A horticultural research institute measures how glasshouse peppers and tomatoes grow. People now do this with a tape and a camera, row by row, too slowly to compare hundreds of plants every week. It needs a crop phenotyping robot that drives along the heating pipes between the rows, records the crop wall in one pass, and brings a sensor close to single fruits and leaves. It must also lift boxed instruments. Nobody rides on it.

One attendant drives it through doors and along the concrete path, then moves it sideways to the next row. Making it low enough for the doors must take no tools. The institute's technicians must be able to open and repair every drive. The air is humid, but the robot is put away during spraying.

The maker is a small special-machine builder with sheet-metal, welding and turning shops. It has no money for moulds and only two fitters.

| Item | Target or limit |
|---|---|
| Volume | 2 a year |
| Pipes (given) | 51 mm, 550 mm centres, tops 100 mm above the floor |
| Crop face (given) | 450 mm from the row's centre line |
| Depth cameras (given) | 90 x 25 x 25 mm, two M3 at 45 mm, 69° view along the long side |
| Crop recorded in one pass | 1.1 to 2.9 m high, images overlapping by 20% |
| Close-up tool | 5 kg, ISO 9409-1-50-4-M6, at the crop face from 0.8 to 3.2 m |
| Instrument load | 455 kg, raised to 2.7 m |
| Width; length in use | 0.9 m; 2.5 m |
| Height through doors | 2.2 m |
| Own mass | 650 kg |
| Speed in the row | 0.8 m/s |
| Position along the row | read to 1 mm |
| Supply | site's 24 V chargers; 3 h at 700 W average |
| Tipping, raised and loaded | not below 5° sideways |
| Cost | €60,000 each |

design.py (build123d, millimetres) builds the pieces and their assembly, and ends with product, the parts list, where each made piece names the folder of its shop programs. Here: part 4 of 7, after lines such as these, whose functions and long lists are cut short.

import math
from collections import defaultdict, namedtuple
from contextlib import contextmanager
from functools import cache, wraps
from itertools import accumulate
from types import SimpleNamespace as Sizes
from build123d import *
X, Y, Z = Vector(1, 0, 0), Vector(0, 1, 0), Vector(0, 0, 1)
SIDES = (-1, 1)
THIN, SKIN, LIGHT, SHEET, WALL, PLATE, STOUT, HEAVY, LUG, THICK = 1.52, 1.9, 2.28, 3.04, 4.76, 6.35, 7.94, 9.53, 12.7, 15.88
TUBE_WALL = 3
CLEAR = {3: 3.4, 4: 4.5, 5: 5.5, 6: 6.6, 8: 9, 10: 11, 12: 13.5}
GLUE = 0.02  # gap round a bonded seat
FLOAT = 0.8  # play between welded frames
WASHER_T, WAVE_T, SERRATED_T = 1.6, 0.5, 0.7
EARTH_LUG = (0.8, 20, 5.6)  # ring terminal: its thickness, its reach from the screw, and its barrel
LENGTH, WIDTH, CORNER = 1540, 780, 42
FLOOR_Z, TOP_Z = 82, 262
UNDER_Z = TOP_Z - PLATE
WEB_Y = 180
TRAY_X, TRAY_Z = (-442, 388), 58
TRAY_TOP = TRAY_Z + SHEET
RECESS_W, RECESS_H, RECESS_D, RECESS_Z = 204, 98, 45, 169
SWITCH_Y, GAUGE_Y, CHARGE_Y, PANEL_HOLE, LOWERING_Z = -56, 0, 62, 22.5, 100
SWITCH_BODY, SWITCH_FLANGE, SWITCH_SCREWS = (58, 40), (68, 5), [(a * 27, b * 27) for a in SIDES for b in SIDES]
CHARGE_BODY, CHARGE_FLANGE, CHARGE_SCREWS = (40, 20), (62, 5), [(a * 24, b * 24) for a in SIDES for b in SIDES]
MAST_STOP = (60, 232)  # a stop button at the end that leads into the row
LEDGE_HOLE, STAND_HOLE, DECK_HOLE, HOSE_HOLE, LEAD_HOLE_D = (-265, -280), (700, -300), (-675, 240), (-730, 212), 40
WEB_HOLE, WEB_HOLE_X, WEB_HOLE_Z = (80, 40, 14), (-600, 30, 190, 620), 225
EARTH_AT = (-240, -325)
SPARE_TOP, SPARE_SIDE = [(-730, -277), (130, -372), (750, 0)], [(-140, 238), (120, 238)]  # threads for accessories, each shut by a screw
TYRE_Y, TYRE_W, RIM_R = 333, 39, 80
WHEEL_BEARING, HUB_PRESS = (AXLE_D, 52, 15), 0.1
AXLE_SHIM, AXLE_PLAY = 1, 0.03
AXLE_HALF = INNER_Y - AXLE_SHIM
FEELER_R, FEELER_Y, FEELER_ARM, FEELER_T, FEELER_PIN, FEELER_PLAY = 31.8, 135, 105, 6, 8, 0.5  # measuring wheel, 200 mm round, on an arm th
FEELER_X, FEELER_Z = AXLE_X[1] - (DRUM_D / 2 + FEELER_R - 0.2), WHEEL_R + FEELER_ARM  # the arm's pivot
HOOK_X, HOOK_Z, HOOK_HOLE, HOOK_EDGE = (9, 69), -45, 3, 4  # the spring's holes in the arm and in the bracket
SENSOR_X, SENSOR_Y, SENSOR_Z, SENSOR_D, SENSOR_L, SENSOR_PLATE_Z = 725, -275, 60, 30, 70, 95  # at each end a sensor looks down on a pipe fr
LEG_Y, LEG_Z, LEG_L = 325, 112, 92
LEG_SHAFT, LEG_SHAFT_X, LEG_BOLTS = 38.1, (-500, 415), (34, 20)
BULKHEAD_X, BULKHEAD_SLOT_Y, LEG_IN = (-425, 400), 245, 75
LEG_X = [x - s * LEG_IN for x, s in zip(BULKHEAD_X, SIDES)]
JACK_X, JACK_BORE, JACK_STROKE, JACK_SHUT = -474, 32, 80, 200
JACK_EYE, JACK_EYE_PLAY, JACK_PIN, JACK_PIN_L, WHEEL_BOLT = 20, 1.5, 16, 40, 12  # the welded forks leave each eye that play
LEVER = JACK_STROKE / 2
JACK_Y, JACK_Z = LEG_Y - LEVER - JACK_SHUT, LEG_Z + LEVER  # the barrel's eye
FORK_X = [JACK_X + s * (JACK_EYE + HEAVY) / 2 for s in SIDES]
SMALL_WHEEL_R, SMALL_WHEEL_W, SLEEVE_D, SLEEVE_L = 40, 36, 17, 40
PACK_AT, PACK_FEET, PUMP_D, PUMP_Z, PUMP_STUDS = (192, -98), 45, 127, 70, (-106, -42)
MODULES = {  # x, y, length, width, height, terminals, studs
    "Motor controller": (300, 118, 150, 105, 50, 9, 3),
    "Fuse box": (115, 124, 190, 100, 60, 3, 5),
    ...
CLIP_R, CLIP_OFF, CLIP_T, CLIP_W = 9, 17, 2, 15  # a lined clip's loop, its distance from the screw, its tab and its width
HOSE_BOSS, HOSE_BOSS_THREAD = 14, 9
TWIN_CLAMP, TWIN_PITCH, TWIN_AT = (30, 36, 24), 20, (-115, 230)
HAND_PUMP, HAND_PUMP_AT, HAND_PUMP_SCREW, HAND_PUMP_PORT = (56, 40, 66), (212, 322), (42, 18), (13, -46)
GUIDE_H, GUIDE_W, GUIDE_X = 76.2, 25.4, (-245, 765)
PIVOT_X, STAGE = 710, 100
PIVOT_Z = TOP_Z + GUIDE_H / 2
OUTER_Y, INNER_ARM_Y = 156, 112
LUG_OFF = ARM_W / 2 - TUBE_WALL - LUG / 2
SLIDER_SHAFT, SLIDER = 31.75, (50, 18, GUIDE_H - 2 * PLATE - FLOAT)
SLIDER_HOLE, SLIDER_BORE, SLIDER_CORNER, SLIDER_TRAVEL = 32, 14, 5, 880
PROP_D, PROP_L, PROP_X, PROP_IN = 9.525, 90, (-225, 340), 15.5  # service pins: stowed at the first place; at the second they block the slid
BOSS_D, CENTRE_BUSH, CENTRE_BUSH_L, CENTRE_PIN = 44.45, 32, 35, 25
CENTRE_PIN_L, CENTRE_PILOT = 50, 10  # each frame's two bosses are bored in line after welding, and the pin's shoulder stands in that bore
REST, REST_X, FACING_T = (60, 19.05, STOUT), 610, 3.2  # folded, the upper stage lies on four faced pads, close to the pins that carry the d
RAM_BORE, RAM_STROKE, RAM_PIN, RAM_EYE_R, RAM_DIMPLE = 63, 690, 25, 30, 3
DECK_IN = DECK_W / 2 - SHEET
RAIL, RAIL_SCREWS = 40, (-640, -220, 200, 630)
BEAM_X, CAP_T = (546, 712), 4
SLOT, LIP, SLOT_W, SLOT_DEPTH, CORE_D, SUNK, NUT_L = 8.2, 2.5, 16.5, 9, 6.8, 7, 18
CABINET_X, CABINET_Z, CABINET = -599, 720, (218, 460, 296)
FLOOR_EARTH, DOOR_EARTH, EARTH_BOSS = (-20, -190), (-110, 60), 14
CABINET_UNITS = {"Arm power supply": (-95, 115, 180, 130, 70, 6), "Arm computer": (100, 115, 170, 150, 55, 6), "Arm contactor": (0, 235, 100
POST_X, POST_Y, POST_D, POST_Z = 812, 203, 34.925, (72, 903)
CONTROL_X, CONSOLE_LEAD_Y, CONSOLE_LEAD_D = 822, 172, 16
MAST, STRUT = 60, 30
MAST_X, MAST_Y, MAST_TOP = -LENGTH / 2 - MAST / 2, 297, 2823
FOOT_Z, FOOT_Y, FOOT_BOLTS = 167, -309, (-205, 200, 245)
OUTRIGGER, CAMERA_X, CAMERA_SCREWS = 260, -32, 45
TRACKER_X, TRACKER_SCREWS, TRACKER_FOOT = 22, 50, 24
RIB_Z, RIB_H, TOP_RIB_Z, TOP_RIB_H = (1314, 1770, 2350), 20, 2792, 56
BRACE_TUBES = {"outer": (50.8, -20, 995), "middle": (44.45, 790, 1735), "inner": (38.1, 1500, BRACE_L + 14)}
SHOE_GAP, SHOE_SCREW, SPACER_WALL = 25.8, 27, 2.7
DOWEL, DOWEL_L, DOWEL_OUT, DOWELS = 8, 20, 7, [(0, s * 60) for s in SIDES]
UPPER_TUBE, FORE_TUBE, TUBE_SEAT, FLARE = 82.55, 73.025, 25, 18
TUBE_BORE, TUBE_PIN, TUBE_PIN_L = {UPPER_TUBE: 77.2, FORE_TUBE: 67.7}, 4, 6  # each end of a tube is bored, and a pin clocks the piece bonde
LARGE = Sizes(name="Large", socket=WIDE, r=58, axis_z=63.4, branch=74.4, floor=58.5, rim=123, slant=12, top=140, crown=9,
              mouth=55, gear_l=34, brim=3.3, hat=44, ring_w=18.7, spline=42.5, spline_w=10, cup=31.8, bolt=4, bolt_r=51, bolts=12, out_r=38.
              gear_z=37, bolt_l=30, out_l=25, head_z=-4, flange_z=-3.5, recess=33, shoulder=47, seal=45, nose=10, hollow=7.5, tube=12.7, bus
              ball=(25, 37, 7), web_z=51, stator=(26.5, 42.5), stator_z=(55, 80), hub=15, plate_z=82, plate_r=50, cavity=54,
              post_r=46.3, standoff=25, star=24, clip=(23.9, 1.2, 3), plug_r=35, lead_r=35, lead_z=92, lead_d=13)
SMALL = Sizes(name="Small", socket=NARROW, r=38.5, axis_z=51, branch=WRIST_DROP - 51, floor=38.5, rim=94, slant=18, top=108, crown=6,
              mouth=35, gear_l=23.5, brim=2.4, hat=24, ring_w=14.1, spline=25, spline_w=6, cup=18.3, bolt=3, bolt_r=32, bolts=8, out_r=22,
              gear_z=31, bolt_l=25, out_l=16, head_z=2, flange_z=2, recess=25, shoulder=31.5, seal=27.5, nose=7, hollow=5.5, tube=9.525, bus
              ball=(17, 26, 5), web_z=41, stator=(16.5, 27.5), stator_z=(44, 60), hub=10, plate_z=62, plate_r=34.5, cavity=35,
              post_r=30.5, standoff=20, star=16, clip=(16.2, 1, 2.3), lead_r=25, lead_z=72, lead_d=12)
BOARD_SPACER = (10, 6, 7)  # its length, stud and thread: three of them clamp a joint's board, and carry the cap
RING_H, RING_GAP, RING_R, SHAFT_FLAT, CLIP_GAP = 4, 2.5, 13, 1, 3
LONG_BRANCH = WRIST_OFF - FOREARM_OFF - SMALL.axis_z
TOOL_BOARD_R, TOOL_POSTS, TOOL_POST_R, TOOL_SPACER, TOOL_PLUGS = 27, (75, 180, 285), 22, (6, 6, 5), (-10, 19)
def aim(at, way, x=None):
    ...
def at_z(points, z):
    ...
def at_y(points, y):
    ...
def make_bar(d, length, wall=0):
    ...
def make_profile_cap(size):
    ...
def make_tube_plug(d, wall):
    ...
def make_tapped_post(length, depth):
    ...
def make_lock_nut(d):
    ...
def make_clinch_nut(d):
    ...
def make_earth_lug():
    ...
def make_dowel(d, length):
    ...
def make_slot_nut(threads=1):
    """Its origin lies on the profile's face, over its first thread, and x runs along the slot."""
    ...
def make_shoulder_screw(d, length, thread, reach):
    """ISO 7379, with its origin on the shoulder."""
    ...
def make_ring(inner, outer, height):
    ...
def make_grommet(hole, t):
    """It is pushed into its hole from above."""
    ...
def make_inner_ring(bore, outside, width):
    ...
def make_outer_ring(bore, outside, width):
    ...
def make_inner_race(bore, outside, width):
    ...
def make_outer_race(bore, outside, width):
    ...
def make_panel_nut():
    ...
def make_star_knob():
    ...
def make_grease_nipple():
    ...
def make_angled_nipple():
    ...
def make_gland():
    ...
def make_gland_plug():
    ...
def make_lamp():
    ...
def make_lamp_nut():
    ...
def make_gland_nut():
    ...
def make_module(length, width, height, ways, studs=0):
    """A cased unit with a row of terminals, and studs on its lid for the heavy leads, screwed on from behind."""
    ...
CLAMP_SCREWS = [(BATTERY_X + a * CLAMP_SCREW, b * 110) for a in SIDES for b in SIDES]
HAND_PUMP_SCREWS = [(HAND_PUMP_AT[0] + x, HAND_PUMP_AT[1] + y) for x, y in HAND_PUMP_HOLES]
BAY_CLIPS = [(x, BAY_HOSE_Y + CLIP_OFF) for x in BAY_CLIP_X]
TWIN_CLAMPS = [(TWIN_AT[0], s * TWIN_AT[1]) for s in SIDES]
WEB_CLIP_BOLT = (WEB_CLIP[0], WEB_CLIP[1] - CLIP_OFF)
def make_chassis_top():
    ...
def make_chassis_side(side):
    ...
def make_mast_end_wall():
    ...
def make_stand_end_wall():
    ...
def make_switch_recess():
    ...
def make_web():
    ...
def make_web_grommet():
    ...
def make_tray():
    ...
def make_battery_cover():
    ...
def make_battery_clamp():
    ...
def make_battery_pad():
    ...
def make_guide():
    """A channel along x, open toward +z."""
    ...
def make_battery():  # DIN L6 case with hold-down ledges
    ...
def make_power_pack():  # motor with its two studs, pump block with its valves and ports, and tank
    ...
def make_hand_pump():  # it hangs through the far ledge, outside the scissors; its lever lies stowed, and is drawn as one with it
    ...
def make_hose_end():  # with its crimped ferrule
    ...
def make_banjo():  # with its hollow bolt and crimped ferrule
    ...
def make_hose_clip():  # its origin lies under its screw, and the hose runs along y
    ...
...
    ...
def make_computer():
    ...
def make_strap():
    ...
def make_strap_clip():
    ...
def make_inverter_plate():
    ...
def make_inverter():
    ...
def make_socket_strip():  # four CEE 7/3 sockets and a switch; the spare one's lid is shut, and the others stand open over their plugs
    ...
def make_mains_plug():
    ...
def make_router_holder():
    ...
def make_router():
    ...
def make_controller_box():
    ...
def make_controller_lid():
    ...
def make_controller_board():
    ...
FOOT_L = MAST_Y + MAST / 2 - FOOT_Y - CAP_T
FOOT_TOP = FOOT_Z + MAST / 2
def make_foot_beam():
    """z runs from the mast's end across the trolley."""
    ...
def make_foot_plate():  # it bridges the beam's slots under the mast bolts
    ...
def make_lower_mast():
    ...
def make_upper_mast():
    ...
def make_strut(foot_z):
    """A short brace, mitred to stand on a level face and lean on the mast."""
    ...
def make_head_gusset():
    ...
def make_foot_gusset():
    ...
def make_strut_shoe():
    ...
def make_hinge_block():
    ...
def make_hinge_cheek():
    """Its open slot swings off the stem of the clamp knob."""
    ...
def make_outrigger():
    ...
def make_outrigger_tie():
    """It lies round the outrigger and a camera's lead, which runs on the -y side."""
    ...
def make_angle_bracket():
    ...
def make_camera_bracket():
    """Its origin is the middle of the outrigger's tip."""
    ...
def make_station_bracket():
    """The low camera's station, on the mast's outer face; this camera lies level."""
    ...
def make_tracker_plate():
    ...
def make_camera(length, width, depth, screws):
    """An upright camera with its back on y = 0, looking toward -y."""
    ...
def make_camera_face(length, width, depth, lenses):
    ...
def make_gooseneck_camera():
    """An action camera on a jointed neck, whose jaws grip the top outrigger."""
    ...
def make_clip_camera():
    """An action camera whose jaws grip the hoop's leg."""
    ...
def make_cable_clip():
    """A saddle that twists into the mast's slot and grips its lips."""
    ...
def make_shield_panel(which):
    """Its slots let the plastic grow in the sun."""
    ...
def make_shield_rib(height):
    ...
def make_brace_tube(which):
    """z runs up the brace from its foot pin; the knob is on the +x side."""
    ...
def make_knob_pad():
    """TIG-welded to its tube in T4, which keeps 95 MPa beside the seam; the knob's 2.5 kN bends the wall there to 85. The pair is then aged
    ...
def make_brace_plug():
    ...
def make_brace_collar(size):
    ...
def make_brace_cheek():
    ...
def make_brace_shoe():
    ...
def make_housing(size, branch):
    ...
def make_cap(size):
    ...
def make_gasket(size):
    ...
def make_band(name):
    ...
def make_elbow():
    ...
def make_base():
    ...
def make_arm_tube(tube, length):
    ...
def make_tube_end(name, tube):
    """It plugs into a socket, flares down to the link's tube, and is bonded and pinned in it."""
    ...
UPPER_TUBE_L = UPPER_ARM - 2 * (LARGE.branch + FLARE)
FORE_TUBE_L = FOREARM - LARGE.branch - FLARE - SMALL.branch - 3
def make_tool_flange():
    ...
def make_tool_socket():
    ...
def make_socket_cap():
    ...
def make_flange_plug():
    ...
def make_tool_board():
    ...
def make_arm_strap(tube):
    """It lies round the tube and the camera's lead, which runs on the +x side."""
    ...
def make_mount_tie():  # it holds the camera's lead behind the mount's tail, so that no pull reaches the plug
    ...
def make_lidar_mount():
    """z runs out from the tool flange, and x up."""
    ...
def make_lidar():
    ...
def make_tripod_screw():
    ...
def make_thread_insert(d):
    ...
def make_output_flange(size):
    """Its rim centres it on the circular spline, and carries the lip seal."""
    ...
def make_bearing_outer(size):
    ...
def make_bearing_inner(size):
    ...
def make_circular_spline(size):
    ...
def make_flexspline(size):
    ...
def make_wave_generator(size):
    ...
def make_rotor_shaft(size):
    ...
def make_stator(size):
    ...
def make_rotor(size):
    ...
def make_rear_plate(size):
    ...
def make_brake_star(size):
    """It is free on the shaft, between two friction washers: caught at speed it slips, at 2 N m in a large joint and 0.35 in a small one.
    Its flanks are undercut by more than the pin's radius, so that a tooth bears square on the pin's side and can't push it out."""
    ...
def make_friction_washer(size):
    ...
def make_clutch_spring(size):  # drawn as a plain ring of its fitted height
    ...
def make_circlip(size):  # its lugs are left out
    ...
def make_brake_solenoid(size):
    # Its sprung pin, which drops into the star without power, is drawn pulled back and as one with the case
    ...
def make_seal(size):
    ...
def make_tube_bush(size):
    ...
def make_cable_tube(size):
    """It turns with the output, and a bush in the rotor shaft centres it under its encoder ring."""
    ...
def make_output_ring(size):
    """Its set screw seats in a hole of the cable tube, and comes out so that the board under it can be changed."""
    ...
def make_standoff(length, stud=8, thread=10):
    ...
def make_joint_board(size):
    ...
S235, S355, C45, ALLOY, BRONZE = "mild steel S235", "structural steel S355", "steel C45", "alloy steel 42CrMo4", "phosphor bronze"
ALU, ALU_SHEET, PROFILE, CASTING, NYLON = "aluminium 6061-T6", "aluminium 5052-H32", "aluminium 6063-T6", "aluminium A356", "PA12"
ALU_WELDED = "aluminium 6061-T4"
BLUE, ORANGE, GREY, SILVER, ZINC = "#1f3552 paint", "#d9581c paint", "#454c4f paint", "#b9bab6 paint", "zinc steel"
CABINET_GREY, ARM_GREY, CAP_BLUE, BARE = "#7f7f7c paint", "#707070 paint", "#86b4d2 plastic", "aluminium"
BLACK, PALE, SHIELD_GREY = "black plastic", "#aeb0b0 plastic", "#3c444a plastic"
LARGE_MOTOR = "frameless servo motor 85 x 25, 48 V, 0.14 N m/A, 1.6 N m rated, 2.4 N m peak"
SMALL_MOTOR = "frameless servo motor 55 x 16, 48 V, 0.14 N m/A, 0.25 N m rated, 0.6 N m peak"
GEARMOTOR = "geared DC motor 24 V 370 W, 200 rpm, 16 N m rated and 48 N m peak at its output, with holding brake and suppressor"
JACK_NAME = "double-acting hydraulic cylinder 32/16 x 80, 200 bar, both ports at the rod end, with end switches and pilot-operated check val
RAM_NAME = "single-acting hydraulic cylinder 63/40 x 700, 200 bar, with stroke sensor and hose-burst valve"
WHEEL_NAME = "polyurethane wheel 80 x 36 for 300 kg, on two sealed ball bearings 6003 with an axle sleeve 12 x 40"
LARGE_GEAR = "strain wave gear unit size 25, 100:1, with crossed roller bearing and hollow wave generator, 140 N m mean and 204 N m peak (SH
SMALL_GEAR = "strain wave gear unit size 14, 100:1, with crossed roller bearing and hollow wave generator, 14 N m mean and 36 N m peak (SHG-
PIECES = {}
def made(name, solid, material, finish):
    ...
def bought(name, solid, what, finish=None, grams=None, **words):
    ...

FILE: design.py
def parts_list():
    made("Chassis top", make_chassis_top(), S235, BLUE)
    made("Near chassis side", make_chassis_side(-1), S235, BLUE)
    made("Far chassis side", make_chassis_side(1), S235, BLUE)
    made("Mast end wall", make_mast_end_wall(), S235, BLUE)
    made("Stand end wall", make_stand_end_wall(), S235, BLUE)
    made("Switch recess", make_switch_recess(), S235, BLUE)
    made("Web", make_web(), S235, BLUE)
    made("Tray", make_tray(), S235, BLUE)
    made("Guide", make_guide(), S235, BLUE)
    made("Chassis bracket", make_pivot_bracket("chassis"), S355, BLUE)
    made("Jack anchor", make_jack_anchor(), S355, BLUE)
    made("Transfer bulkhead", make_transfer_bulkhead(), S235, BLUE)
    made("Sensor bracket", make_sensor_bracket(), S235, BLUE)
    made("Service pin", make_bar(PROP_D, PROP_L), C45, ZINC)
    made("Battery cover", make_battery_cover(), S235, BLUE)
    made("Battery clamp", make_battery_clamp(), S235, ZINC)
    made("Battery pad", make_battery_pad(), "foam", "black rubber")
    bought("Battery", make_battery(), "lead-acid battery 12 V 110 Ah", "#2848b0 plastic", 30000)
    bought("Power pack", make_power_pack(), "hydraulic power pack 24 V 4 kW 13 l/min, with start relay, 160 bar relief valve, proportional seat valves, flow regulators and divider, cable-worked lowering valve and vented 3.3 l tank", "#303234 paint", 18000)
    bought("Lowering handle", make_panel_part("Lowering handle"), "pull cable with a spring-return T-handle, for an emergency lowering valve", BLACK, 120)
    bought("Hand pump", make_hand_pump(), "hydraulic hand pump 20 cm3, flange-mounted, with lever, check valves and 160 bar relief valve", "#303234 paint", 1500)
    bought("Hose end", make_hose_end(), "crimped hose end DN6 with a swivel union M14x1.5", ZINC, 70)
    bought("Banjo", make_banjo(), "crimped banjo hose end DN6 with a hollow bolt M14x1.5", ZINC, 110)
    bought("Hose clip", make_hose_clip(), "rubber-lined clip DIN 3016, 13 x 15", ZINC, 9)
    bought("Twin clamp", make_twin_clamp(), "twin hose clamp DIN 3015-3, 2 x 10", BLACK, 35)
    bought("Motor controller", make_module(*MODULES["Motor controller"][2:]), "DC motor controller 24 V 70 A, IP65, with 50 A fuse, brake and valve outputs, and interlock and sensor inputs", "#8c8f92 paint", 900)
    bought("Fuse box", make_module(*MODULES["Fuse box"][2:]), "fuse box 24 V, IP65, with five M10 studs and 300 A, 250 A, 100 A, 20 A and 4 A fuses", PALE, 700)
    bought("Minus bar", make_module(*MODULES["Minus bar"][2:]), "covered busbar 24 V 300 A with four M10 studs", BLACK, 350)
    bought("Main contactor", make_module(*MODULES["Main contactor"][2:]), "sealed contactor 24 V 300 A with two M10 studs under boots", BLACK, 450)
    bought("Safety relay", make_module(*MODULES["Safety relay"][2:]), "two-channel safety relay 24 V in an IP65 case", "#d8c020 plastic", 250)
    bought("Tilt switch", make_module(*MODULES["Tilt switch"][2:]), "tilt sensor 24 V with alarm at 2 degrees", BLACK, 120)
    bought("Rail sensor", make_rail_sensor(), "inductive proximity switch M30, 22 mm range, 24 V, two antivalent outputs, IP67", "steel", 150)
    bought("Sensor nut", make_sensor_nut(), "lock nut M30x1.5", "steel", 17)
    bought("Main switch", make_main_switch(), "battery main switch 24 V 300 A with key, flange-mounted, with two M10 studs under boots", "#c8202a plastic", 300)
    bought("Battery gauge", make_panel_part("Battery gauge"), "charge indicator 24 V", BLACK, 30)
    bought("Charge socket", make_charge_socket(), "charging socket 24 V 16 A with lid, flange-mounted", "#8d8aa0 plastic", 110)
    bought("Chassis grommet", make_grommet(LEAD_HOLE_D, PLATE), "grommet for a 40 mm hole in 6 mm plate", "black rubber", 6, material="rubber EPDM")
    bought("Web grommet", make_web_grommet(), "grommet for an 80 x 40 slot in 5 mm plate", "black rubber", 9, material="rubber EPDM")
    bought("Deck grommet", make_grommet(LEAD_HOLE_D, SHEET), "grommet for a 40 mm hole in 3 mm sheet", "black rubber", 5, material="rubber EPDM")
    bought("Cabinet grommet", make_grommet(LEAD_HOLE_D, THIN), "grommet for a 40 mm hole in 1.5 mm sheet", "black rubber", 5, material="rubber EPDM")
    bought("Console grommet", make_grommet(CONSOLE_LEAD_D, SHEET), "grommet for a 16 mm hole in 3 mm sheet", "black rubber", 2, material="rubber EPDM")
    bought("Panel nut", make_panel_nut(), "lock nut M22x1.5", BLACK, 4)

    made("Axle", make_axle(), C45, "steel")
    made("Axle spacer", make_bar(31.75, AXLE_HALF - TYRE_Y - TYRE_W - FLOAT / 2, TUBE_WALL), S235, ZINC)
    bought("Axle shim", make_ring(CLEAR[12] / 2, 16, AXLE_SHIM), "stainless shim washer 13.5 x 32, thickness chosen to fit", "steel", 5, material="stainless steel 304")
    made("Drum tube", make_drum_tube(), S355, ZINC)
    made("Rail roller", make_rail_roller(), S355, ZINC)
    made("Wheel disc", make_wheel_disc(), ALU, BARE)
    made("Drum sprocket", make_drum_sprocket(), S355, ZINC)
    bought("Tyre", make_tyre(), "press-on solid rubber tyre 200 x 39", "black rubber", 650, material="rubber")
    bought("Wheel bearing inner ring", make_inner_race(*WHEEL_BEARING), "sealed ball bearing 6205-2RS", "steel", 40)
    bought("Wheel bearing outer ring", make_outer_race(*WHEEL_BEARING), "sealed ball bearing 6205-2RS", "steel", 90)
    bought("Gearmotor", make_gearmotor(), GEARMOTOR, "#26282a paint", 10500)
    bought("Gearmotor shaft", make_gearmotor_shaft(), GEARMOTOR, "steel", 190)
    bought("Motor sprocket", make_motor_sprocket(), "sprocket 10B-1, 14 teeth, bore 19 with keyway", "steel", 500)
    bought("Chain", make_chain(), "roller chain 10B-1, nickel-plated, 30 links", "steel", 450)
    made("Chain guard", make_chain_guard(), NYLON, BLACK)
    made("Encoder bracket", make_encoder_bracket(), ALU_SHEET, BARE)
    made("Encoder arm", make_encoder_arm(), "acetal (POM)", BLACK)
    made("Encoder spring", make_encoder_spring(), "stainless steel 304", "steel")
    bought("Encoder pivot", make_shoulder_screw(FEELER_PIN, FEELER_T + FEELER_PLAY, 6, 11), "shoulder screw 8 x 6.5, M6", "steel")
    bought("Wheel encoder", make_wheel_encoder(), "incremental encoder 24 V 1024 pulses", BLACK, 130)
    bought("Wheel encoder shaft", make_encoder_shaft(), "incremental encoder 24 V 1024 pulses", "steel", 10)
    bought("Measuring wheel hub", make_measuring_hub(), "measuring wheel, 200 mm round", BARE, 35)
    bought("Measuring wheel", make_ring(FEELER_HUB, FEELER_R, FEELER_W), "measuring wheel, 200 mm round", "black rubber", 15, material="rubber")

    made("Transfer shaft", make_bar(LEG_SHAFT, LEG_SHAFT_X[1] - LEG_SHAFT_X[0], WALL), S355, ZINC)
    made("Transfer collar", make_ring(LEG_SHAFT / 2 + 0.15, 29, HEAVY), S235, ZINC)
    made("Transfer cheek", make_transfer_cheek(), S355, ZINC)
    made("Transfer lever", make_transfer_lever(), S355, ZINC)
    made("Transfer bearing", make_transfer_bearing(), BRONZE, "bronze")
    bought("Transfer wheel", make_transfer_wheel(), WHEEL_NAME, "#b8862c plastic", 370)
    bought("Transfer wheel sleeve", make_wheel_sleeve(), WHEEL_NAME, "steel", 45)
    bought("Jack barrel", make_barrel(JACK_BORE, JACK_PORTS, (0, 0, 1), *JACK), JACK_NAME, "black paint", 1200)
    bought("Jack rod", make_piston_rod(*JACK), JACK_NAME, "chrome", 420)
    bought("Jack pin", make_shoulder_screw(JACK_PIN, JACK_PIN_L, 12, 18), "shoulder screw ISO 7379 16 x 40, M12", "blackened steel")
    bought("Shaft plug", make_tube_plug(LEG_SHAFT, WALL), "rubber plug for a 38 x 5 tube", "black rubber", 15, material="rubber")

    made("Scissor tube", make_scissor_tube(), S355, ORANGE)
    made("Tube cap", make_tube_cap(), S355, ORANGE)
    made("Pivot lug", make_lug("pivot"), S355, ORANGE)
    made("Hinge lug", make_lug("hinge"), S355, ORANGE)
    made("Slider lug", make_lug("slider"), S355, ORANGE)
    made("Ram foot lug", make_ram_lug(FOOT_REACH), S355, ORANGE)
    made("Ram head lug", make_ram_lug(HEAD_REACH), S355, ORANGE)
    made("Outer cross tube", make_cross_tube(OUTER_Y), S355, ORANGE)
    made("Inner cross tube", make_cross_tube(INNER_ARM_Y), S355, ORANGE)
    made("Outer cross plate", make_cross_plate(OUTER_Y), S235, ORANGE)
    made("Inner cross plate", make_cross_plate(INNER_ARM_Y), S235, ORANGE)
    made("Slider shaft", make_bar(SLIDER_SHAFT, 2 * SHAFT_HALF), S355, ORANGE)
    made("Bush boss", make_bush_boss(), S355, ORANGE)
    made("Nut boss", make_nut_boss(), S355, ORANGE)
    made("Hose boss", make_tapped_post(HOSE_BOSS, HOSE_BOSS_THREAD), S235, ORANGE)
    made("Hose arm", make_hose_arm(), S235, ZINC)
    made("Rest pad", make_rest(REST[2]), S235, ORANGE)
    made("Rest facing", make_rest(FACING_T), "rubber NBR", "black rubber")
    bought("Centre bush", make_centre_bush(), "graphite-plugged bronze bush 25 x 32 x 35, maintenance-free", "bronze", 90, material=BRONZE)
    made("Pivot bush", make_pivot_bush(), BRONZE, "bronze")
    made("Outer pin", make_scissor_pin(OUTER_Y), ALLOY, "steel")
    made("Inner pin", make_scissor_pin(INNER_ARM_Y), ALLOY, "steel")
    bought("Grease nipple", make_grease_nipple(), "grease nipple DIN 71412 A M6", ZINC, 3)
    bought("Angled grease nipple", make_angled_nipple(), "grease nipple DIN 71412 C M6, 90 degrees", ZINC, 7)
    made("Ram pin", make_ram_pin(), ALLOY, "steel")
    made("Slider", make_slider(), "acetal (POM)", "white plastic")
    bought("Centre pin", make_shoulder_screw(CENTRE_PIN, CENTRE_PIN_L, 20, 27), "shoulder screw ISO 7379 25 x 50, M20, thread lock", "blackened steel")
    bought("Lift barrel", make_barrel(RAM_BORE, (RAM_PORT,), (0, 1, 0), *RAM), RAM_NAME, "black paint", 9500)
    bought("Lift rod", make_piston_rod(*RAM), RAM_NAME, "chrome", 10400)
    bought("Lead tie", make_scissor_tie(), "cable tie 7.6 x 300", BLACK, 3, material="PA6", flexible=True)

    made("Deck", make_deck(), S355, SILVER)
    made("Deck bracket", make_pivot_bracket("deck"), S355, SILVER)
    made("Guide bar", make_guide_bar(), S235, SILVER)
    made("Mast end plate", make_deck_end(-1), S235, GREY)
    made("Stand end plate", make_deck_end(1), S235, GREY)
    made("Deck rail", make_deck_rail(), PROFILE, BARE)
    made("Arm beam", make_arm_beam(), PROFILE, BARE)
    made("Load stop", make_load_stop(), S235, ZINC)
    made("Arm plate", make_arm_plate(), ALU, BARE)
    bought("Beam cap", make_profile_cap(RAIL), "rubber end cap for profile 40 x 40", "black rubber", 8, material="rubber EPDM")
    bought("Mast cap", make_profile_cap(MAST), "rubber end cap for profile 60 x 60", "black rubber", 24, material="rubber EPDM")
    bought("Slot nut", make_slot_nut(), "slot nut M6 for an 8 mm slot", ZINC, 10)
    bought("Double slot nut", make_slot_nut(2), "slot nut with two M6 threads for an 8 mm slot", ZINC, 20)

    made("Cabinet plate", make_cabinet_plate(), ALU, BARE)
    made("Cabinet leg", make_cabinet_leg(), PROFILE, BARE)
    made("Cabinet shell", make_cabinet_shell(), S235, CABINET_GREY)
    made("Cabinet floor", make_cabinet_sheet("floor"), S235, CABINET_GREY)
    made("Cabinet roof", make_cabinet_sheet("roof"), S235, CABINET_GREY)
    made("Cabinet door", make_cabinet_door(), S235, CABINET_GREY)
    made("Door post", make_tapped_post(CABINET[0] - 2 * THIN, 14), S235, CABINET_GREY)
    made("Earth boss", make_tapped_post(EARTH_BOSS, 8), S235, CABINET_GREY)
    bought("Door cap", make_panel_part("Door cap"), "blanking cap for a 22.5 mm hole", BLACK, 8)
    made("Blanking plate", make_blanking_plate(), S235, CABINET_GREY)
    made("Door gasket", make_door_gasket(), "foam", "black rubber")
    bought("Door knob", make_door_screw(), "sealing panel screw M6x12 with a smooth head and a hexagon socket", "steel")
    bought("Filter fan", make_filter_fan(), "filter fan 24 V 4 W with louvres", "#26292c plastic", 320)
    bought("Handle", make_handle(), "bow handle 120 mm, M6", BLACK, 60)
    bought("Arm power supply", make_module(*CABINET_UNITS["Arm power supply"][2:]), "power supply 230 V to 48 V 600 W and 24 V 2 A, with 6.3 A mains fuse, 12.5 A current limit, brake chopper and finger-safe terminals", "steel", 1600)
    bought("Arm computer", make_module(*CABINET_UNITS["Arm computer"][2:]), "motion computer 24 V 30 W with safety inputs and RS-485", "steel", 900)
    bought("Arm contactor", make_module(*CABINET_UNITS["Arm contactor"][2:]), "safety contactor pair 48 V DC 25 A, in series, with 24 V coils and mirror contacts", PALE, 500)

    made("Post", make_post(), S235, GREY)
    made("Post bracket", make_post_bracket(), S355, GREY)
    made("Console shell", make_console_shell(), S235, ORANGE)
    made("Console floor", make_console_sheet("floor"), S235, ORANGE)
    made("Console top", make_console_sheet("top"), S235, ORANGE)
    made("Console tab", make_console_tab(), S235, ORANGE)
    made("Hoop", make_hoop(), S235, ORANGE)
    made("Chart board", make_chart_board(), ALU_SHEET, BARE)
    made("Side trim", make_side_trim(), "rubber", "black rubber")
    made("Top trim", make_top_trim(), "rubber", "black rubber")
    made("Crossbar", make_crossbar(), ALU, "black paint")
    made("Pendant holder", make_pendant_holder(), NYLON, "#c9c4b8 plastic")
    made("Screen plate", make_screen_plate(), ALU_SHEET, BARE)
    bought("Post plug", make_tube_plug(POST_D, TUBE_WALL), "rubber plug for a 35 x 3 tube", "black rubber", 15, material="rubber")
    bought("Tube clamp", make_tube_clamp(), "tube clamp connector 35 to 25 mm", BLACK, 45)
    bought("Stop button", make_panel_part("Stop button"), "emergency stop button, two channels, 24 V", "#d02020 plastic", 70)
    bought("Control knob", make_panel_part("Control knob"), "rotary control 24 V for speed or direction", BLACK, 40)
    bought("Push button", make_panel_part("Push button"), "push button 24 V", "#3c4044 plastic", 30)
    bought("Pendant", make_pendant(), "teach pendant 24 V with 12 inch touch screen", CAP_BLUE, 1350)
    bought("Pendant glass", make_pendant_glass(), "teach pendant 24 V with 12 inch touch screen", "#565c60 plastic", 200)
    bought("Pendant stop button", make_pendant_button(), "teach pendant 24 V with 12 inch touch screen", "#d02020 plastic", 40)
    bought("Screen", make_screen(), "monitor 12 inch, USB-C, 5 V 8 W", "#55585a plastic", 900)
    bought("Clip camera", make_clip_camera(), "action camera, self-contained with its own battery, with jaw clamp", BLACK, 190)

    bought("Computer", make_computer(), "computer 230 V 300 W in a small tower", "#2b2e2e paint", 7500)
    bought("Strap", make_strap(), "webbing strap 25 mm with eyelets", "#202428 fabric", 45, material="fabric")
    made("Strap clip", make_strap_clip(), NYLON, "#70767a plastic")
    made("Inverter plate", make_inverter_plate(), ALU_SHEET, BARE)
    bought("Inverter", make_inverter(), "sine-wave inverter 24 V to 230 V 1500 W, with overload cut-out, 30 mA residual-current breaker and earth terminal", "#6d7070 paint", 5200)
    bought("Socket strip", make_socket_strip(), "socket strip 230 V 16 A, four ways with lids, IP44, with switch", "white plastic", 420)
    bought("Mains plug", make_mains_plug(), "rubber mains plug CEE 7/7, IP44", "#26292c plastic", 35)
    bought("Router supply", make_mains_plug(), "plug-in power supply 230 V to 12 V 1.5 A", "#26292c plastic", 90)
    made("Router holder", make_router_holder(), NYLON, PALE)
    bought("Router", make_router(), "Wi-Fi router 12 V 18 W with three antennas", "#26292a plastic", 520)
    made("Controller box", make_controller_box(), NYLON, "#9a9c9c plastic")
    made("Controller lid", make_controller_lid(), NYLON, "#9a9c9c plastic")
    made("Controller board", make_controller_board(), "FR4", "green")
    bought("Gland", make_gland(), "GLAND M16")
    bought("Gland plug", make_gland_plug(), "blanking plug M16x1.5", BLACK, 2)
    bought("Status lamp", make_lamp(), "LED panel lamp 8 mm, green, 24 V 10 mA", "#40d040 plastic", 3)
    bought("Lamp nut", make_lamp_nut(), "lock nut M8x0.75", "brass", 0.6, material="brass C360")
    bought("Gland nut", make_gland_nut(), "gland lock nut M16x1.5", PALE, 2)

    made("Foot beam", make_foot_beam(), PROFILE, BARE)
    made("Foot plate", make_foot_plate(), ALU, BARE)
    made("Lower mast", make_lower_mast(), PROFILE, BARE)
    made("Upper mast", make_upper_mast(), PROFILE, BARE)
    made("Cross brace", make_strut(FOOT_TOP), PROFILE, BARE)
    made("Side brace", make_strut(TOP_Z), PROFILE, BARE)
    made("Head gusset", make_head_gusset(), ALU_SHEET, BARE)
    made("Foot gusset", make_foot_gusset(), ALU_SHEET, BARE)
    made("Side brace shoe", make_strut_shoe(), ALU_SHEET, BARE)
    made("Hinge block", make_hinge_block(), ALU, BARE)
    made("Hinge cheek", make_hinge_cheek(), ALU, BARE)
    made("Outrigger", make_outrigger(), PROFILE, BARE)
    made("Camera bracket", make_camera_bracket(), NYLON, "#8e9092 plastic")
    made("Station bracket", make_station_bracket(), NYLON, "#8e9092 plastic")
    made("Tracker plate", make_tracker_plate(), NYLON, "#8e9092 plastic")
    made("Inner shield panel", make_shield_panel("inner"), "ABS", SHIELD_GREY)
    made("Outer shield panel", make_shield_panel("outer"), "ABS", SHIELD_GREY)
    made("Shield rib", make_shield_rib(RIB_H), ALU_SHEET, BARE)
    made("Top rib", make_shield_rib(TOP_RIB_H), ALU_SHEET, BARE)
    bought("Angle bracket", make_angle_bracket(), "die-cast angle bracket 28 x 42 for an 8 mm slot", BARE, 35)
    bought("Star knob", make_star_knob(), "star knob 40 mm with an M6 x 15 stud", BLACK, 28)
    bought("Depth camera", make_camera(90, 25, 25, CAMERA_SCREWS), "stereo depth camera RealSense D435i, USB 5 V", BARE, 64)
    bought("Depth camera face", make_camera_face(90, 25, 25, (-32, -12, 18, 33)), "stereo depth camera RealSense D435i, USB 5 V", BLACK, 8)
    bought("Tracking camera", make_camera(108, 24.5, 12.5, TRACKER_SCREWS), "tracking camera RealSense T265, USB 5 V", "#5c6064 paint", 50)
    bought("Tracking camera face", make_camera_face(108, 24.5, 12.5, (-23, 41)), "tracking camera RealSense T265, USB 5 V", BLACK, 6)
    bought("Gooseneck camera", make_gooseneck_camera(), "action camera, self-contained with its own battery, with gooseneck and jaw clamp", BLACK, 380)
    made("Outer brace tube", make_brace_tube("outer"), ALU_WELDED, BARE)
    made("Middle brace tube", make_brace_tube("middle"), ALU_WELDED, BARE)
    made("Inner brace tube", make_brace_tube("inner"), PROFILE, BARE)
    made("Knob pad", make_knob_pad(), ALU_WELDED, BARE)
    made("Outer brace collar", make_brace_collar(BRACE_TUBES["outer"][0]), NYLON, BLACK)
    made("Middle brace collar", make_brace_collar(BRACE_TUBES["middle"][0]), NYLON, BLACK)
    bought("Brace plug", make_brace_plug(), "rubber plug for a 38 x 38 x 3 tube", "black rubber", 12, material="rubber")
    made("Brace cheek", make_brace_cheek(), ALU, BARE)
    made("Brace spacer", make_bar(15.875, SPACER_L, SPACER_WALL), ALU, BARE)
    made("Brace shoe", make_brace_shoe(), ALU_SHEET, BARE)
    bought("Cable clip", make_cable_clip(), "twist-in cable clip for an 8 mm slot", BLACK, 3, material="PA6")
    bought("Outrigger tie", make_outrigger_tie(), "cable tie 7.6 x 150", BLACK, 1, material="PA6", flexible=True)
    bought("Washer M6", make_ring(3.2, 6, WASHER_T), "ISO7089 M6")
    bought("Washer M8", make_ring(4.2, 8, WASHER_T), "ISO7089 M8")
    bought("Wave washer M4", make_ring(2.15, 4.5, WAVE_T), "DIN137 M4")  # drawn pressed flat
    bought("Serrated lock washer M6", make_ring(3.2, 5.5, SERRATED_T), "serrated lock washer DIN 6798 A 6.4", ZINC, 0.3)  # its teeth are left out
    bought("Earth lug", make_earth_lug(), "crimp ring terminal M6, tinned copper", "steel", 2, material="copper")
    bought("Clinch nut M3", make_clinch_nut(3), "CLINCH M3")
    bought("Clinch nut M4", make_clinch_nut(4), "CLINCH M4")
    bought("Clinch nut M6", make_clinch_nut(6), "CLINCH M6")
    bought("Dowel", make_dowel(DOWEL, DOWEL_L), "ISO2338 8x20")
    bought("Tube pin", make_dowel(TUBE_PIN, TUBE_PIN_L), "ISO2338 4x6")
    bought("Lock nut M6", make_lock_nut(6), "ISO7040 M6")
    bought("Lock nut M8", make_lock_nut(8), "ISO7040 M8")
    bought("Lock nut M10", make_lock_nut(10), "ISO7040 M10")
    bought("Lock nut M12", make_lock_nut(12), "ISO7040 M12")

    made("Arm base", make_base(), ALU, "#9c9c9c paint")
    made("Large housing", make_housing("Large", LARGE.branch), CASTING, ARM_GREY)
    made("Small housing", make_housing("Small", SMALL.branch), CASTING, ARM_GREY)
    made("Long wrist housing", make_housing("Small", LONG_BRANCH), CASTING, ARM_GREY)
    made("Elbow", make_elbow(), CASTING, ARM_GREY)
    made("Upper arm tube", make_arm_tube(UPPER_TUBE, UPPER_TUBE_L), ALU, BARE)
    made("Upper arm end", make_tube_end("Large", UPPER_TUBE), ALU, BARE)
    made("Forearm tube", make_arm_tube(FORE_TUBE, FORE_TUBE_L), ALU, BARE)
    made("Forearm elbow end", make_tube_end("Elbow", FORE_TUBE), ALU, BARE)
    made("Forearm wrist end", make_tube_end("Small", FORE_TUBE), ALU, BARE)
    made("Tool flange", make_tool_flange(), ALU, BARE)
    made("Lidar mount", make_lidar_mount(), NYLON, "#d8d8d4 plastic")
    made("Tool board", make_tool_board(), "FR4", "green")
    bought("Thread insert M3", make_thread_insert(3), "stainless thread insert M3 in M5, 8 long, with locking patch", "steel", 0.7, material="stainless steel 303")
    bought("Thread insert M4", make_thread_insert(4), "stainless thread insert M4 in M6, 10 long, with locking patch", "steel", 1.1, material="stainless steel 303")
    bought("Tool board spacer", make_standoff(*TOOL_SPACER), "hexagon spacer M3 x 6, male and female", "brass", 1.3)
    bought("Board spacer", make_standoff(*BOARD_SPACER), "hexagon spacer M3 x 10, male and female", "brass", 2)
    bought("Tool socket", make_tool_socket(), "panel socket M8, 8 poles, 30 V 1.5 A", "steel", 6)
    bought("Socket cap", make_socket_cap(), "sealing cap M8x1", BLACK, 1)
    bought("Flange plug", make_flange_plug(), "rubber plug for a 10 mm hole", "black rubber", 1, material="rubber")
    bought("Mount tie", make_mount_tie(), "cable tie 7.6 x 150", BLACK, 1, material="PA6", flexible=True)
    bought("Tip camera", make_lidar(), "lidar depth camera RealSense L515, USB 5 V", BARE, 100)
    bought("Tripod screw", make_tripod_screw(), "button head screw 1/4-20 UNC x 1/2, nylon patch", "blackened steel", 4)
    bought("Large band", make_band("Large"), "flat sealing ring 103 x 14", "black rubber", 15, material="rubber")
    bought("Elbow band", make_band("Elbow"), "flat sealing ring 87 x 14", "black rubber", 13, material="rubber")
    bought("Small band", make_band("Small"), "flat sealing ring 68 x 9", "black rubber", 6, material="rubber")
    bought("Upper arm strap", make_arm_strap(UPPER_TUBE), "hook-and-loop cable strap 25 x 330", "#202428 fabric", 7, material="fabric")
    bought("Forearm strap", make_arm_strap(FORE_TUBE), "hook-and-loop cable strap 25 x 300", "#202428 fabric", 6, material="fabric")

    made("Large cap", make_cap("Large"), NYLON, CAP_BLUE)
    made("Large gasket", make_gasket("Large"), "rubber", "black rubber")
    made("Large output flange", make_output_flange("Large"), "aluminium 7075-T6", BARE)
    made("Large cable tube", make_cable_tube("Large"), "stainless steel 304", "steel")
    made("Large rotor shaft", make_rotor_shaft("Large"), C45, "steel")
    made("Large rear plate", make_rear_plate("Large"), ALU, BARE)
    made("Large brake star", make_brake_star("Large"), C45, "steel")
    made("Large friction washer", make_friction_washer("Large"), BRONZE, "bronze")
    made("Large drive board", make_joint_board("Large"), "FR4", "green")
    bought("Large stator", make_stator("Large"), LARGE_MOTOR, "copper", 480)
    bought("Large rotor", make_rotor("Large"), LARGE_MOTOR, "blackened steel", 190)
    bought("Large circular spline", make_circular_spline("Large"), LARGE_GEAR, "steel", 270)
    bought("Large flexspline", make_flexspline("Large"), LARGE_GEAR, "steel", 130)
    bought("Large wave generator", make_wave_generator("Large"), LARGE_GEAR, "steel", 130)
    bought("Large output bearing outer ring", make_bearing_outer("Large"), LARGE_GEAR, "steel", 480)
    bought("Large output bearing inner ring", make_bearing_inner("Large"), LARGE_GEAR, "steel", 300)
    bought("Large rotor bearing inner ring", make_inner_ring(*LARGE.ball), "BEARING 6805")
    bought("Large rotor bearing outer ring", make_outer_ring(*LARGE.ball), "BEARING 6805")
    bought("Large seal", make_seal("Large"), "rotary lip seal DIN 3760 90 x 110 x 8", "black rubber", 25, material="rubber NBR")
    bought("Large tube bush", make_tube_bush("Large"), "oil-filled sintered bronze bush 1/2 x 5/8 x 1/4 inch", "bronze", 3, material="sintered bronze")
    bought("Large clutch spring", make_clutch_spring("Large"), "nested wave spring 25.6 x 32, 3 mm free, 350 N at 1.5 mm", "steel", 2, material="spring steel")
    bought("Large circlip", make_circlip("Large"), "circlip DIN 471 25 x 1.2", "blackened steel", 2, material="spring steel", flexible=True)
    bought("Large standoff", make_standoff(LARGE.standoff), "hexagon spacer M3 x 25, male and female", "brass", 4)
    bought("Large brake solenoid", make_brake_solenoid("Large"), "spring-loaded brake pin solenoid 48 V 3 W, holds 3 N m on its star", "steel", 18)
    bought("Large motor encoder ring", make_ring(LARGE.ball[0] / 2 + GLUE, LARGE.ball[0] / 2 + 4.5, RING_H), "magnetic encoder ring 25 x 34", BLACK, 8)
    bought("Large output encoder ring", make_output_ring("Large"), "absolute magnetic encoder ring 12.7 x 26", BLACK, 8)

    made("Small cap", make_cap("Small"), NYLON, CAP_BLUE)
    made("Small gasket", make_gasket("Small"), "rubber", "black rubber")
    made("Small output flange", make_output_flange("Small"), "aluminium 7075-T6", BARE)
    made("Small cable tube", make_cable_tube("Small"), "stainless steel 304", "steel")
    made("Small rotor shaft", make_rotor_shaft("Small"), C45, "steel")
    made("Small rear plate", make_rear_plate("Small"), ALU, BARE)
    made("Small brake star", make_brake_star("Small"), C45, "steel")
    made("Small friction washer", make_friction_washer("Small"), BRONZE, "bronze")
    made("Small drive board", make_joint_board("Small"), "FR4", "green")
    bought("Small stator", make_stator("Small"), SMALL_MOTOR, "copper", 135)
    bought("Small rotor", make_rotor("Small"), SMALL_MOTOR, "blackened steel", 50)
    bought("Small circular spline", make_circular_spline("Small"), SMALL_GEAR, "steel", 40)
    bought("Small flexspline", make_flexspline("Small"), SMALL_GEAR, "steel", 35)
    bought("Small wave generator", make_wave_generator("Small"), SMALL_GEAR, "steel", 25)
    bought("Small output bearing outer ring", make_bearing_outer("Small"), SMALL_GEAR, "steel", 230)
    bought("Small output bearing inner ring", make_bearing_inner("Small"), SMALL_GEAR, "steel", 80)
    bought("Small rotor bearing inner ring", make_inner_ring(*SMALL.ball), "BEARING 6803")
    bought("Small rotor bearing outer ring", make_outer_ring(*SMALL.ball), "BEARING 6803")
    bought("Small seal", make_seal("Small"), "rotary lip seal DIN 3760 55 x 70 x 8", "black rubber", 12, material="rubber NBR")
    bought("Small tube bush", make_tube_bush("Small"), "oil-filled sintered bronze bush 3/8 x 1/2 x 1/4 inch", "bronze", 2, material="sintered bronze")
    bought("Small clutch spring", make_clutch_spring("Small"), "nested wave spring 17.6 x 24, 3 mm free, 85 N at 1.5 mm", "steel", 1, material="spring steel")
    bought("Small circlip", make_circlip("Small"), "circlip DIN 471 17 x 1", "blackened steel", 1, material="spring steel", flexible=True)
    bought("Small standoff", make_standoff(SMALL.standoff), "hexagon spacer M3 x 20, male and female", "brass", 4)
    bought("Small brake solenoid", make_brake_solenoid("Small"), "spring-loaded brake pin solenoid 48 V 3 W, holds 1 N m on its star", "steel", 18)
    bought("Small motor encoder ring", make_ring(SMALL.ball[0] / 2 + GLUE, SMALL.ball[0] / 2 + 4.5, RING_H), "magnetic encoder ring 17 x 26", BLACK, 6)
    bought("Small output encoder ring", make_output_ring("Small"), "absolute magnetic encoder ring 9.5 x 26", BLACK, 8)


# ---------------------------------------------------------------- where each copy lies, in the order of assembly

AT, BODIES, JOINS, STEPS, SLOTS = defaultdict(list), defaultdict(list, frame=[]), [], [[]], {}
CAP, BUTTON, SUNKEN, SET, HEX, TAPPING = "ISO4762", "ISO7380", "ISO10642", "ISO4026", "ISO4017", "TAPPING"
SCREW_NAMES = {CAP: "Cap screw M", BUTTON: "Button screw M", SUNKEN: "Countersunk screw M", SET: "Set screw M", HEX: "Bolt M", TAPPING: "Tapping screw "}
PLAIN, WAVE = "Washer", "Wave washer"
WASHERS = {None: 0, PLAIN: WASHER_T, WAVE: WAVE_T}
SHAFT_HALF = DECK_IN - FLOAT - SLIDER[1] + SLIDER_BORE - 0.2
SPACER_L = (MAST - BRACE_TUBES["inner"][0]) / 2 - 0.2


def world(frame, *point):
    return Plane(frame).from_local_coords(Vector(*point))


def heading(frame, way=Z):
    return world(frame, way) - frame.position


def lay(name, place, body="frame"):
    AT[name].append(place)
    BODIES[body].append(f"{name}-{len(AT[name])}")
    return BODIES[body][-1]


def step(copies, way=Z, travel=50, **words):
    how = {} if not STEPS[-1] or "in_place" in words or "path" in words else {"from": way, "travel": travel}
    STEPS[-1].append({"put": copies, **how, **words})


def join(how, copy, *others):
    JOINS.extend([copy, other, how] for other in others)


def put(name, place, body="frame", way=Z, travel=50, how=None, to=(), **words):
    """Lays one copy, gives it its step, and joins it to what is there."""
    copy = lay(name, place, body)
    step([copy], way, travel, **words)
    join(how, copy, *([to] if isinstance(to, str) else to))
    return copy

@contextmanager
def aside(way=Z, travel=50, **words):
    """What is put inside this is built on the bench, and goes in as one."""
    STEPS.append([])
    yield
    steps = STEPS.pop()
    name = steps[0].get("group", "") + " and more" if "group" in steps[0] else "with " + steps[0]["put"][0]
    first = not STEPS[-1]
    STEPS[-1] += [{"group": name, "steps": steps}, {"put": ["@" + name], **({} if first or "path" in words else {"from": way, "travel": travel}), **words}]


def screws(standard, d, length, points, way, body="frame", travel=None, washer=None, locked=False, name=None, **words):
    """Screws whose heads, or washers, bear at the points and look along way. Each goes in with thread lock, unless it is locked otherwise or cuts into plastic."""
    if washer:
        step([lay(f"{washer} M{d}", aim(p, way), body) for p in points], way, 5)
        points = [Vector(p) + way * WASHERS[washer] for p in points]
    name = (name or f"{SCREW_NAMES[standard]}{d}x{length}") + ", thread lock" * (standard != TAPPING and not locked)
    PIECES.setdefault(name, {"bought": f"{standard} {'' if standard == TAPPING else 'M'}{d}x{length}"})
    copies = [lay(name, aim(p, way), body) for p in points]
    step(copies, way, travel or length + 2, **words)
    return copies


def bolt(d, length, head, way, grip, body="frame", standard=CAP, washer=None, nut_way=()):
    screws(standard, d, length, [head], way, body, washer=washer, locked=True)
    off = length - grip + 2
    put(f"Lock nut M{d}", aim(Vector(head) - way * grip, -way), body, -way, off, **({"path": [way * -off, *nut_way]} if nut_way else {}))


def clinch_nuts(d, sheet, points, way, body="frame"):
    for p in points:
        put(f"Clinch nut M{d}", aim(p, way), body, way, 3, "press", sheet)


def earth_screw(place, body="frame", **words):
    """It clamps the lug of an earth lead, which points along x, over a lock washer on bare metal, and nothing else."""
    way = heading(place)
    put("Serrated lock washer M6", place, body, way, 5, **words)
    put("Earth lug", place * Pos(0, 0, SERRATED_T), body, way, 8, **words)
    screws(BUTTON, 6, 8, [world(place, 0, 0, SERRATED_T + EARTH_LUG[0])], way, body, locked=True, name="Earth screw", **words)


EARTHS = {"chassis": aim((*EARTH_AT, TOP_Z), Z, -X),
          "floor": aim((CABINET_X + FLOOR_EARTH[0], FLOOR_EARTH[1], CABINET_Z + THIN + EARTH_BOSS), Z, X),
          "door": aim((CABINET_X + CABINET[0] / 2 - THIN - EARTH_BOSS, DOOR_EARTH[0], CABINET_Z + DOOR_EARTH[1]), -X, Z)}


def put_profile(name, place, length, body="frame", way=Z, travel=50):
    """A slotted profile; its slot nuts are slid in from its end beforehand."""
    with aside(way, travel):
        copy = put(name, place, body)
        SLOTS[copy] = (heading(place), body, [])
        step(SLOTS[copy][2], heading(place), length + 20)
    return copy


def slot_nuts(host, points, way, name="Slot nut"):
    along, body, nuts = SLOTS[host]
    nuts += [lay(name, aim(p, way, along), body) for p in points]


def slot_screws(host, points, way, grip, standard=BUTTON, washer=None):
    """M6 screws through a part of that thickness into nuts in the host's slots."""
    slot_nuts(host, points, way)
    length = max(n for n in (10, 12, 16, 20, 25, 30) if n < grip + WASHERS[washer] + SLOT_DEPTH - 0.5)
    screws(standard, 6, length, [Vector(p) + way * grip for p in points], way, SLOTS[host][1], washer=washer)


def bearing(name, place, inner_body, outer_body, way, travel):
    rings = lay(name + " inner ring", place, inner_body), lay(name + " outer ring", place, outer_body)
    step(list(rings), way, travel)
    return rings


def panel_part(name, place, thickness, body="frame", nut_way=()):
    way = heading(place)
    put(name, place, body, way, 70)
    put("Panel nut", place * Pos(0, 0, -thickness - 5), body, -way, 16, **({"path": [way * -22, *nut_way]} if nut_way else {}))


def grommets(name, sheet, points, body="frame"):
    for p in points:
        put(name + " grommet", Pos(p), body, Z, 10, "press", sheet)  # its lips close behind the sheet


def bush(x, y, z, body, lug):
    side = math.copysign(1, y)
    put("Pivot bush", aim((x, y - side * LUG / 2, z), side * Y), body, -side * Y, 16, "press", lug)


def leg(side, x):
    return aim((x, side * LEG_Y, LEG_Z), Z, -side * Y)


def hose_clip(at, way, toward, body="frame"):
    """A clip on a face that looks along way; the hose lies beside its screw."""
    put("Hose clip", aim(at, way, toward), body, way, 25)
    return [Vector(at) + way * CLIP_T]


JACKS = {s: aim((JACK_X, s * JACK_Y, JACK_Z), Z, s * Y) for s in SIDES}  # from the barrel's eye along x
PACK = Pos(*PACK_AT, TRAY_TOP)
RECESS = aim((LENGTH / 2 - WALL - RECESS_D, 0, RECESS_Z), X, Y)
FEELER = Pos(FEELER_X, FEELER_Y, FEELER_Z)
SPRING_ENDS = [world(FEELER, x - s * HOOK_EDGE, 0, HOOK_Z) for x, s in zip(HOOK_X, SIDES)]


def chassis():
    top = put("Chassis top", Pos(0, 0, UNDER_Z))
    sides = [put(name + " chassis side", Pos(0, 0, FLOOR_Z), way=-Z, how="weld", to=top) for name in ("Near", "Far")]
    ends = [put(name + " end wall", Pos(x, 0, FLOOR_Z), way=way, how="weld", to=[top, *sides]) for name, x, way in (("Mast", -LENGTH / 2, -X), ("Stand", LENGTH / 2 - WALL, X))]
    recess = put("Switch recess", RECESS, way=-Z, travel=150, how="weld", to=ends[1])
    for s, end in zip(SIDES, ends):
        put("Sensor bracket", aim((s * SENSOR_X, SENSOR_Y, SENSOR_PLATE_Z), Z, -s * X), way=-Z, travel=30, how="weld", to=end)
    webs = [put("Web", Pos(0, y, 0), way=-Z, travel=210, how="weld", to=[top, *ends]) for y in (WEB_Y + WALL, -WEB_Y)]
    tray = put("Tray", Pos(0, 0, TRAY_Z), way=-Z, how="weld", to=webs)
    for x in FORK_X:
        put("Jack anchor", aim((x, 0, JACK_Z), Z, Y), way=-Z, travel=200, how="weld", to=top)
    bulkheads = {(s, x): put("Transfer bulkhead", leg(s, x), way=-Z, travel=200, how="weld", to=[top, side, web]) for s, side, web in zip(SIDES, sides, webs[::-1]) for x in BULKHEAD_X}
    for s in SIDES:
        put("Guide", Pos(GUIDE_X[0], s * (DECK_IN + PLATE), PIVOT_Z) * Rot(90 * s, 0, 0), how="weld", to=top)
    brackets = [put("Chassis bracket", Pos(-PIVOT_X, s * (OUTER_Y + LUG_OFF), PIVOT_Z), how="weld", to=top) for s in SIDES]
    for s, bracket in zip(SIDES, brackets):
        bush(-PIVOT_X, s * (OUTER_Y + LUG_OFF), PIVOT_Z, "frame", bracket)
    grommets("Chassis", top, at_z((LEDGE_HOLE, STAND_HOLE, DECK_HOLE, HOSE_HOLE), UNDER_Z))
    for s, web in zip(SIDES[::-1], webs):
        for x in WEB_HOLE_X:
            put("Web grommet", aim((x, s * WEB_Y, WEB_HOLE_Z), s * Y, X), way=s * Y, travel=10, how="press", to=web)
        put("Web grommet", aim((BULKHEAD_X[0] - WALL / 2, s * BULKHEAD_SLOT_Y, WEB_HOLE_Z), X, Y), way=X, travel=10, how="press", to=bulkheads[s, BULKHEAD_X[0]])
    clinch_nuts(6, tray, at_z(CLAMP_SCREWS, TRAY_Z), -Z)
    earth_screw(EARTHS["chassis"])
    screws(BUTTON, 6, 8, at_z(SPARE_TOP, TOP_Z), Z)
    screws(BUTTON, 6, 8, at_y(SPARE_SIDE, -WIDTH / 2), -Y)
    panel_part("Battery gauge", RECESS * Pos(GAUGE_Y, 0, SKIN), SKIN, nut_way=[Z * -140])
    for name, y, (_, t), holes in (("Main switch", SWITCH_Y, SWITCH_FLANGE, SWITCH_SCREWS), ("Charge socket", CHARGE_Y, CHARGE_FLANGE, CHARGE_SCREWS)):
        face = RECESS * Pos(y, 0, SKIN)
        clinch_nuts(4, recess, [world(face, p) for p in at_z(holes, -SKIN)], -X)
        put(name, face, way=X, travel=110)
        screws(BUTTON, 4, 10, [world(face, p) for p in at_z(holes, t)], X, travel=50)
    panel_part("Stop button", aim((-LENGTH / 2, *MAST_STOP), -X), WALL)
    for s in SIDES:
        at = lambda z: Pos(s * SENSOR_X, SENSOR_Y, z)
        with aside(-Z, 60):
            put("Rail sensor", at(SENSOR_Z))
            put("Sensor nut", at(SENSOR_PLATE_Z - 5), way=-Z, travel=40)
        put("Sensor nut", at(SENSOR_PLATE_Z + WALL), path=[Z * 35, X * -s * 50, Z * -100])
    screws(BUTTON, 6, 8, [p for x, y in BAY_CLIPS for p in hose_clip((x, y, UNDER_Z), -Z, -Y)], -Z)
    bolt(6, 16, *hose_clip((WEB_CLIP_BOLT[0], WEB_Y + WALL, WEB_CLIP_BOLT[1]), Y, Z), Y, CLIP_T + WALL, standard=BUTTON)
    for x, y in TWIN_CLAMPS:
        put("Twin clamp", aim((x, y, UNDER_Z), -Z, X), way=-Z, travel=30)
    screws(CAP, 6, 30, at_z(TWIN_CLAMPS, UNDER_Z - TWIN_CLAMP[2]), -Z)
    put("Hand pump", Pos(*HAND_PUMP_AT, TOP_Z), travel=80)
    screws(BUTTON, 8, 14, at_z(HAND_PUMP_SCREWS, TOP_Z + 8), Z)
    panel_part("Lowering handle", aim((LENGTH / 2, 0, LOWERING_Z), X, Y), WALL)
    beam = put_profile("Foot beam", aim((MAST_X, MAST_Y + MAST / 2, FOOT_Z), -Y, X), FOOT_L, way=-X)
    put("Mast cap", aim((MAST_X, FOOT_Y + CAP_T, FOOT_Z), -Y, X), way=-Y, travel=15, how="press", to=beam)
    for y in FOOT_BOLTS:
        bolt(8, 75, (MAST_X - MAST / 2, y, FOOT_Z), -X, MAST + WALL)


def jack_pin(at, body, nut_way=()):
    """It goes through both plates of a fork, and its nut tightens on its shoulder."""
    shoulder = at + X * (JACK_PIN_L / 2)
    put("Jack pin", aim(shoulder, -X), body, -X, JACK_PIN_L + 20)
    put("Lock nut M12", aim(shoulder, X), body, X, 18.5, **({"path": [X * 18.5, *nut_way]} if nut_way else {}))


def transfer_frame(k, side):
    body, jack, eye = f"transfer frame {k}", JACKS[side], world(leg(side, JACK_X), -LEVER, 0, LEVER)
    along = lambda x, way=X: aim((x, side * LEG_Y, LEG_Z), way)
    with aside(-Z, 210):
        shaft = put("Transfer shaft", along(LEG_SHAFT_X[0]), body)
        for s, x, bulkhead in zip(SIDES, LEG_X, BULKHEAD_X):
            for face in (-s, s):
                put("Transfer cheek", leg(side, x + face * (SLEEVE_L + HEAVY) / 2), body, s * X, 200, "weld", shaft)
            put("Transfer collar", along(bulkhead - s * (WALL / 2 + HEAVY + FLOAT), -s * X), body, s * X, 120, "weld", shaft)
        for x in FORK_X[::-1]:
            put("Transfer lever", leg(side, x), body, -X, 60, "weld", shaft)
        for n, (s, x, bulkhead, end) in enumerate(zip(SIDES, LEG_X, BULKHEAD_X, LEG_SHAFT_X), 2 * k - 1):
            hub = world(leg(side, x), LEG_L, 0, 0)
            step([lay("Transfer wheel", aim(hub, X), f"transfer wheel {n}"), lay("Transfer wheel sleeve", aim(hub, X), body)], -side * Y, 70)
            bolt(WHEEL_BOLT, 75, hub - X * s * (SLEEVE_L / 2 + HEAVY), -s * X, SLEEVE_L + 2 * HEAVY, body)
            put("Shaft plug", along(end, -s * X), body, s * X, 20, "press", shaft)
            for half in (leg(side, bulkhead - s * (WALL + HEAVY) / 2) * Rot(0, 0, angle) for angle in (0, 180)):
                put("Transfer bearing", half, way=heading(half, X), travel=35)
        step([lay("Jack barrel", jack, f"jack barrel {k}"), lay("Jack rod", Pos(eye - jack.position) * jack, f"jack rod {k}")], Z, 60)
        jack_pin(eye, body)
    for s, x in zip(SIDES, BULKHEAD_X):
        screws(HEX, 8, 16, [world(leg(side, x + s * WALL / 2), p) for p in at_y(LEG_SCREWS, 0)], s * X, path=[X * s * 17, Z * -100])
    jack_pin(jack.position, "frame", [Z * 140])
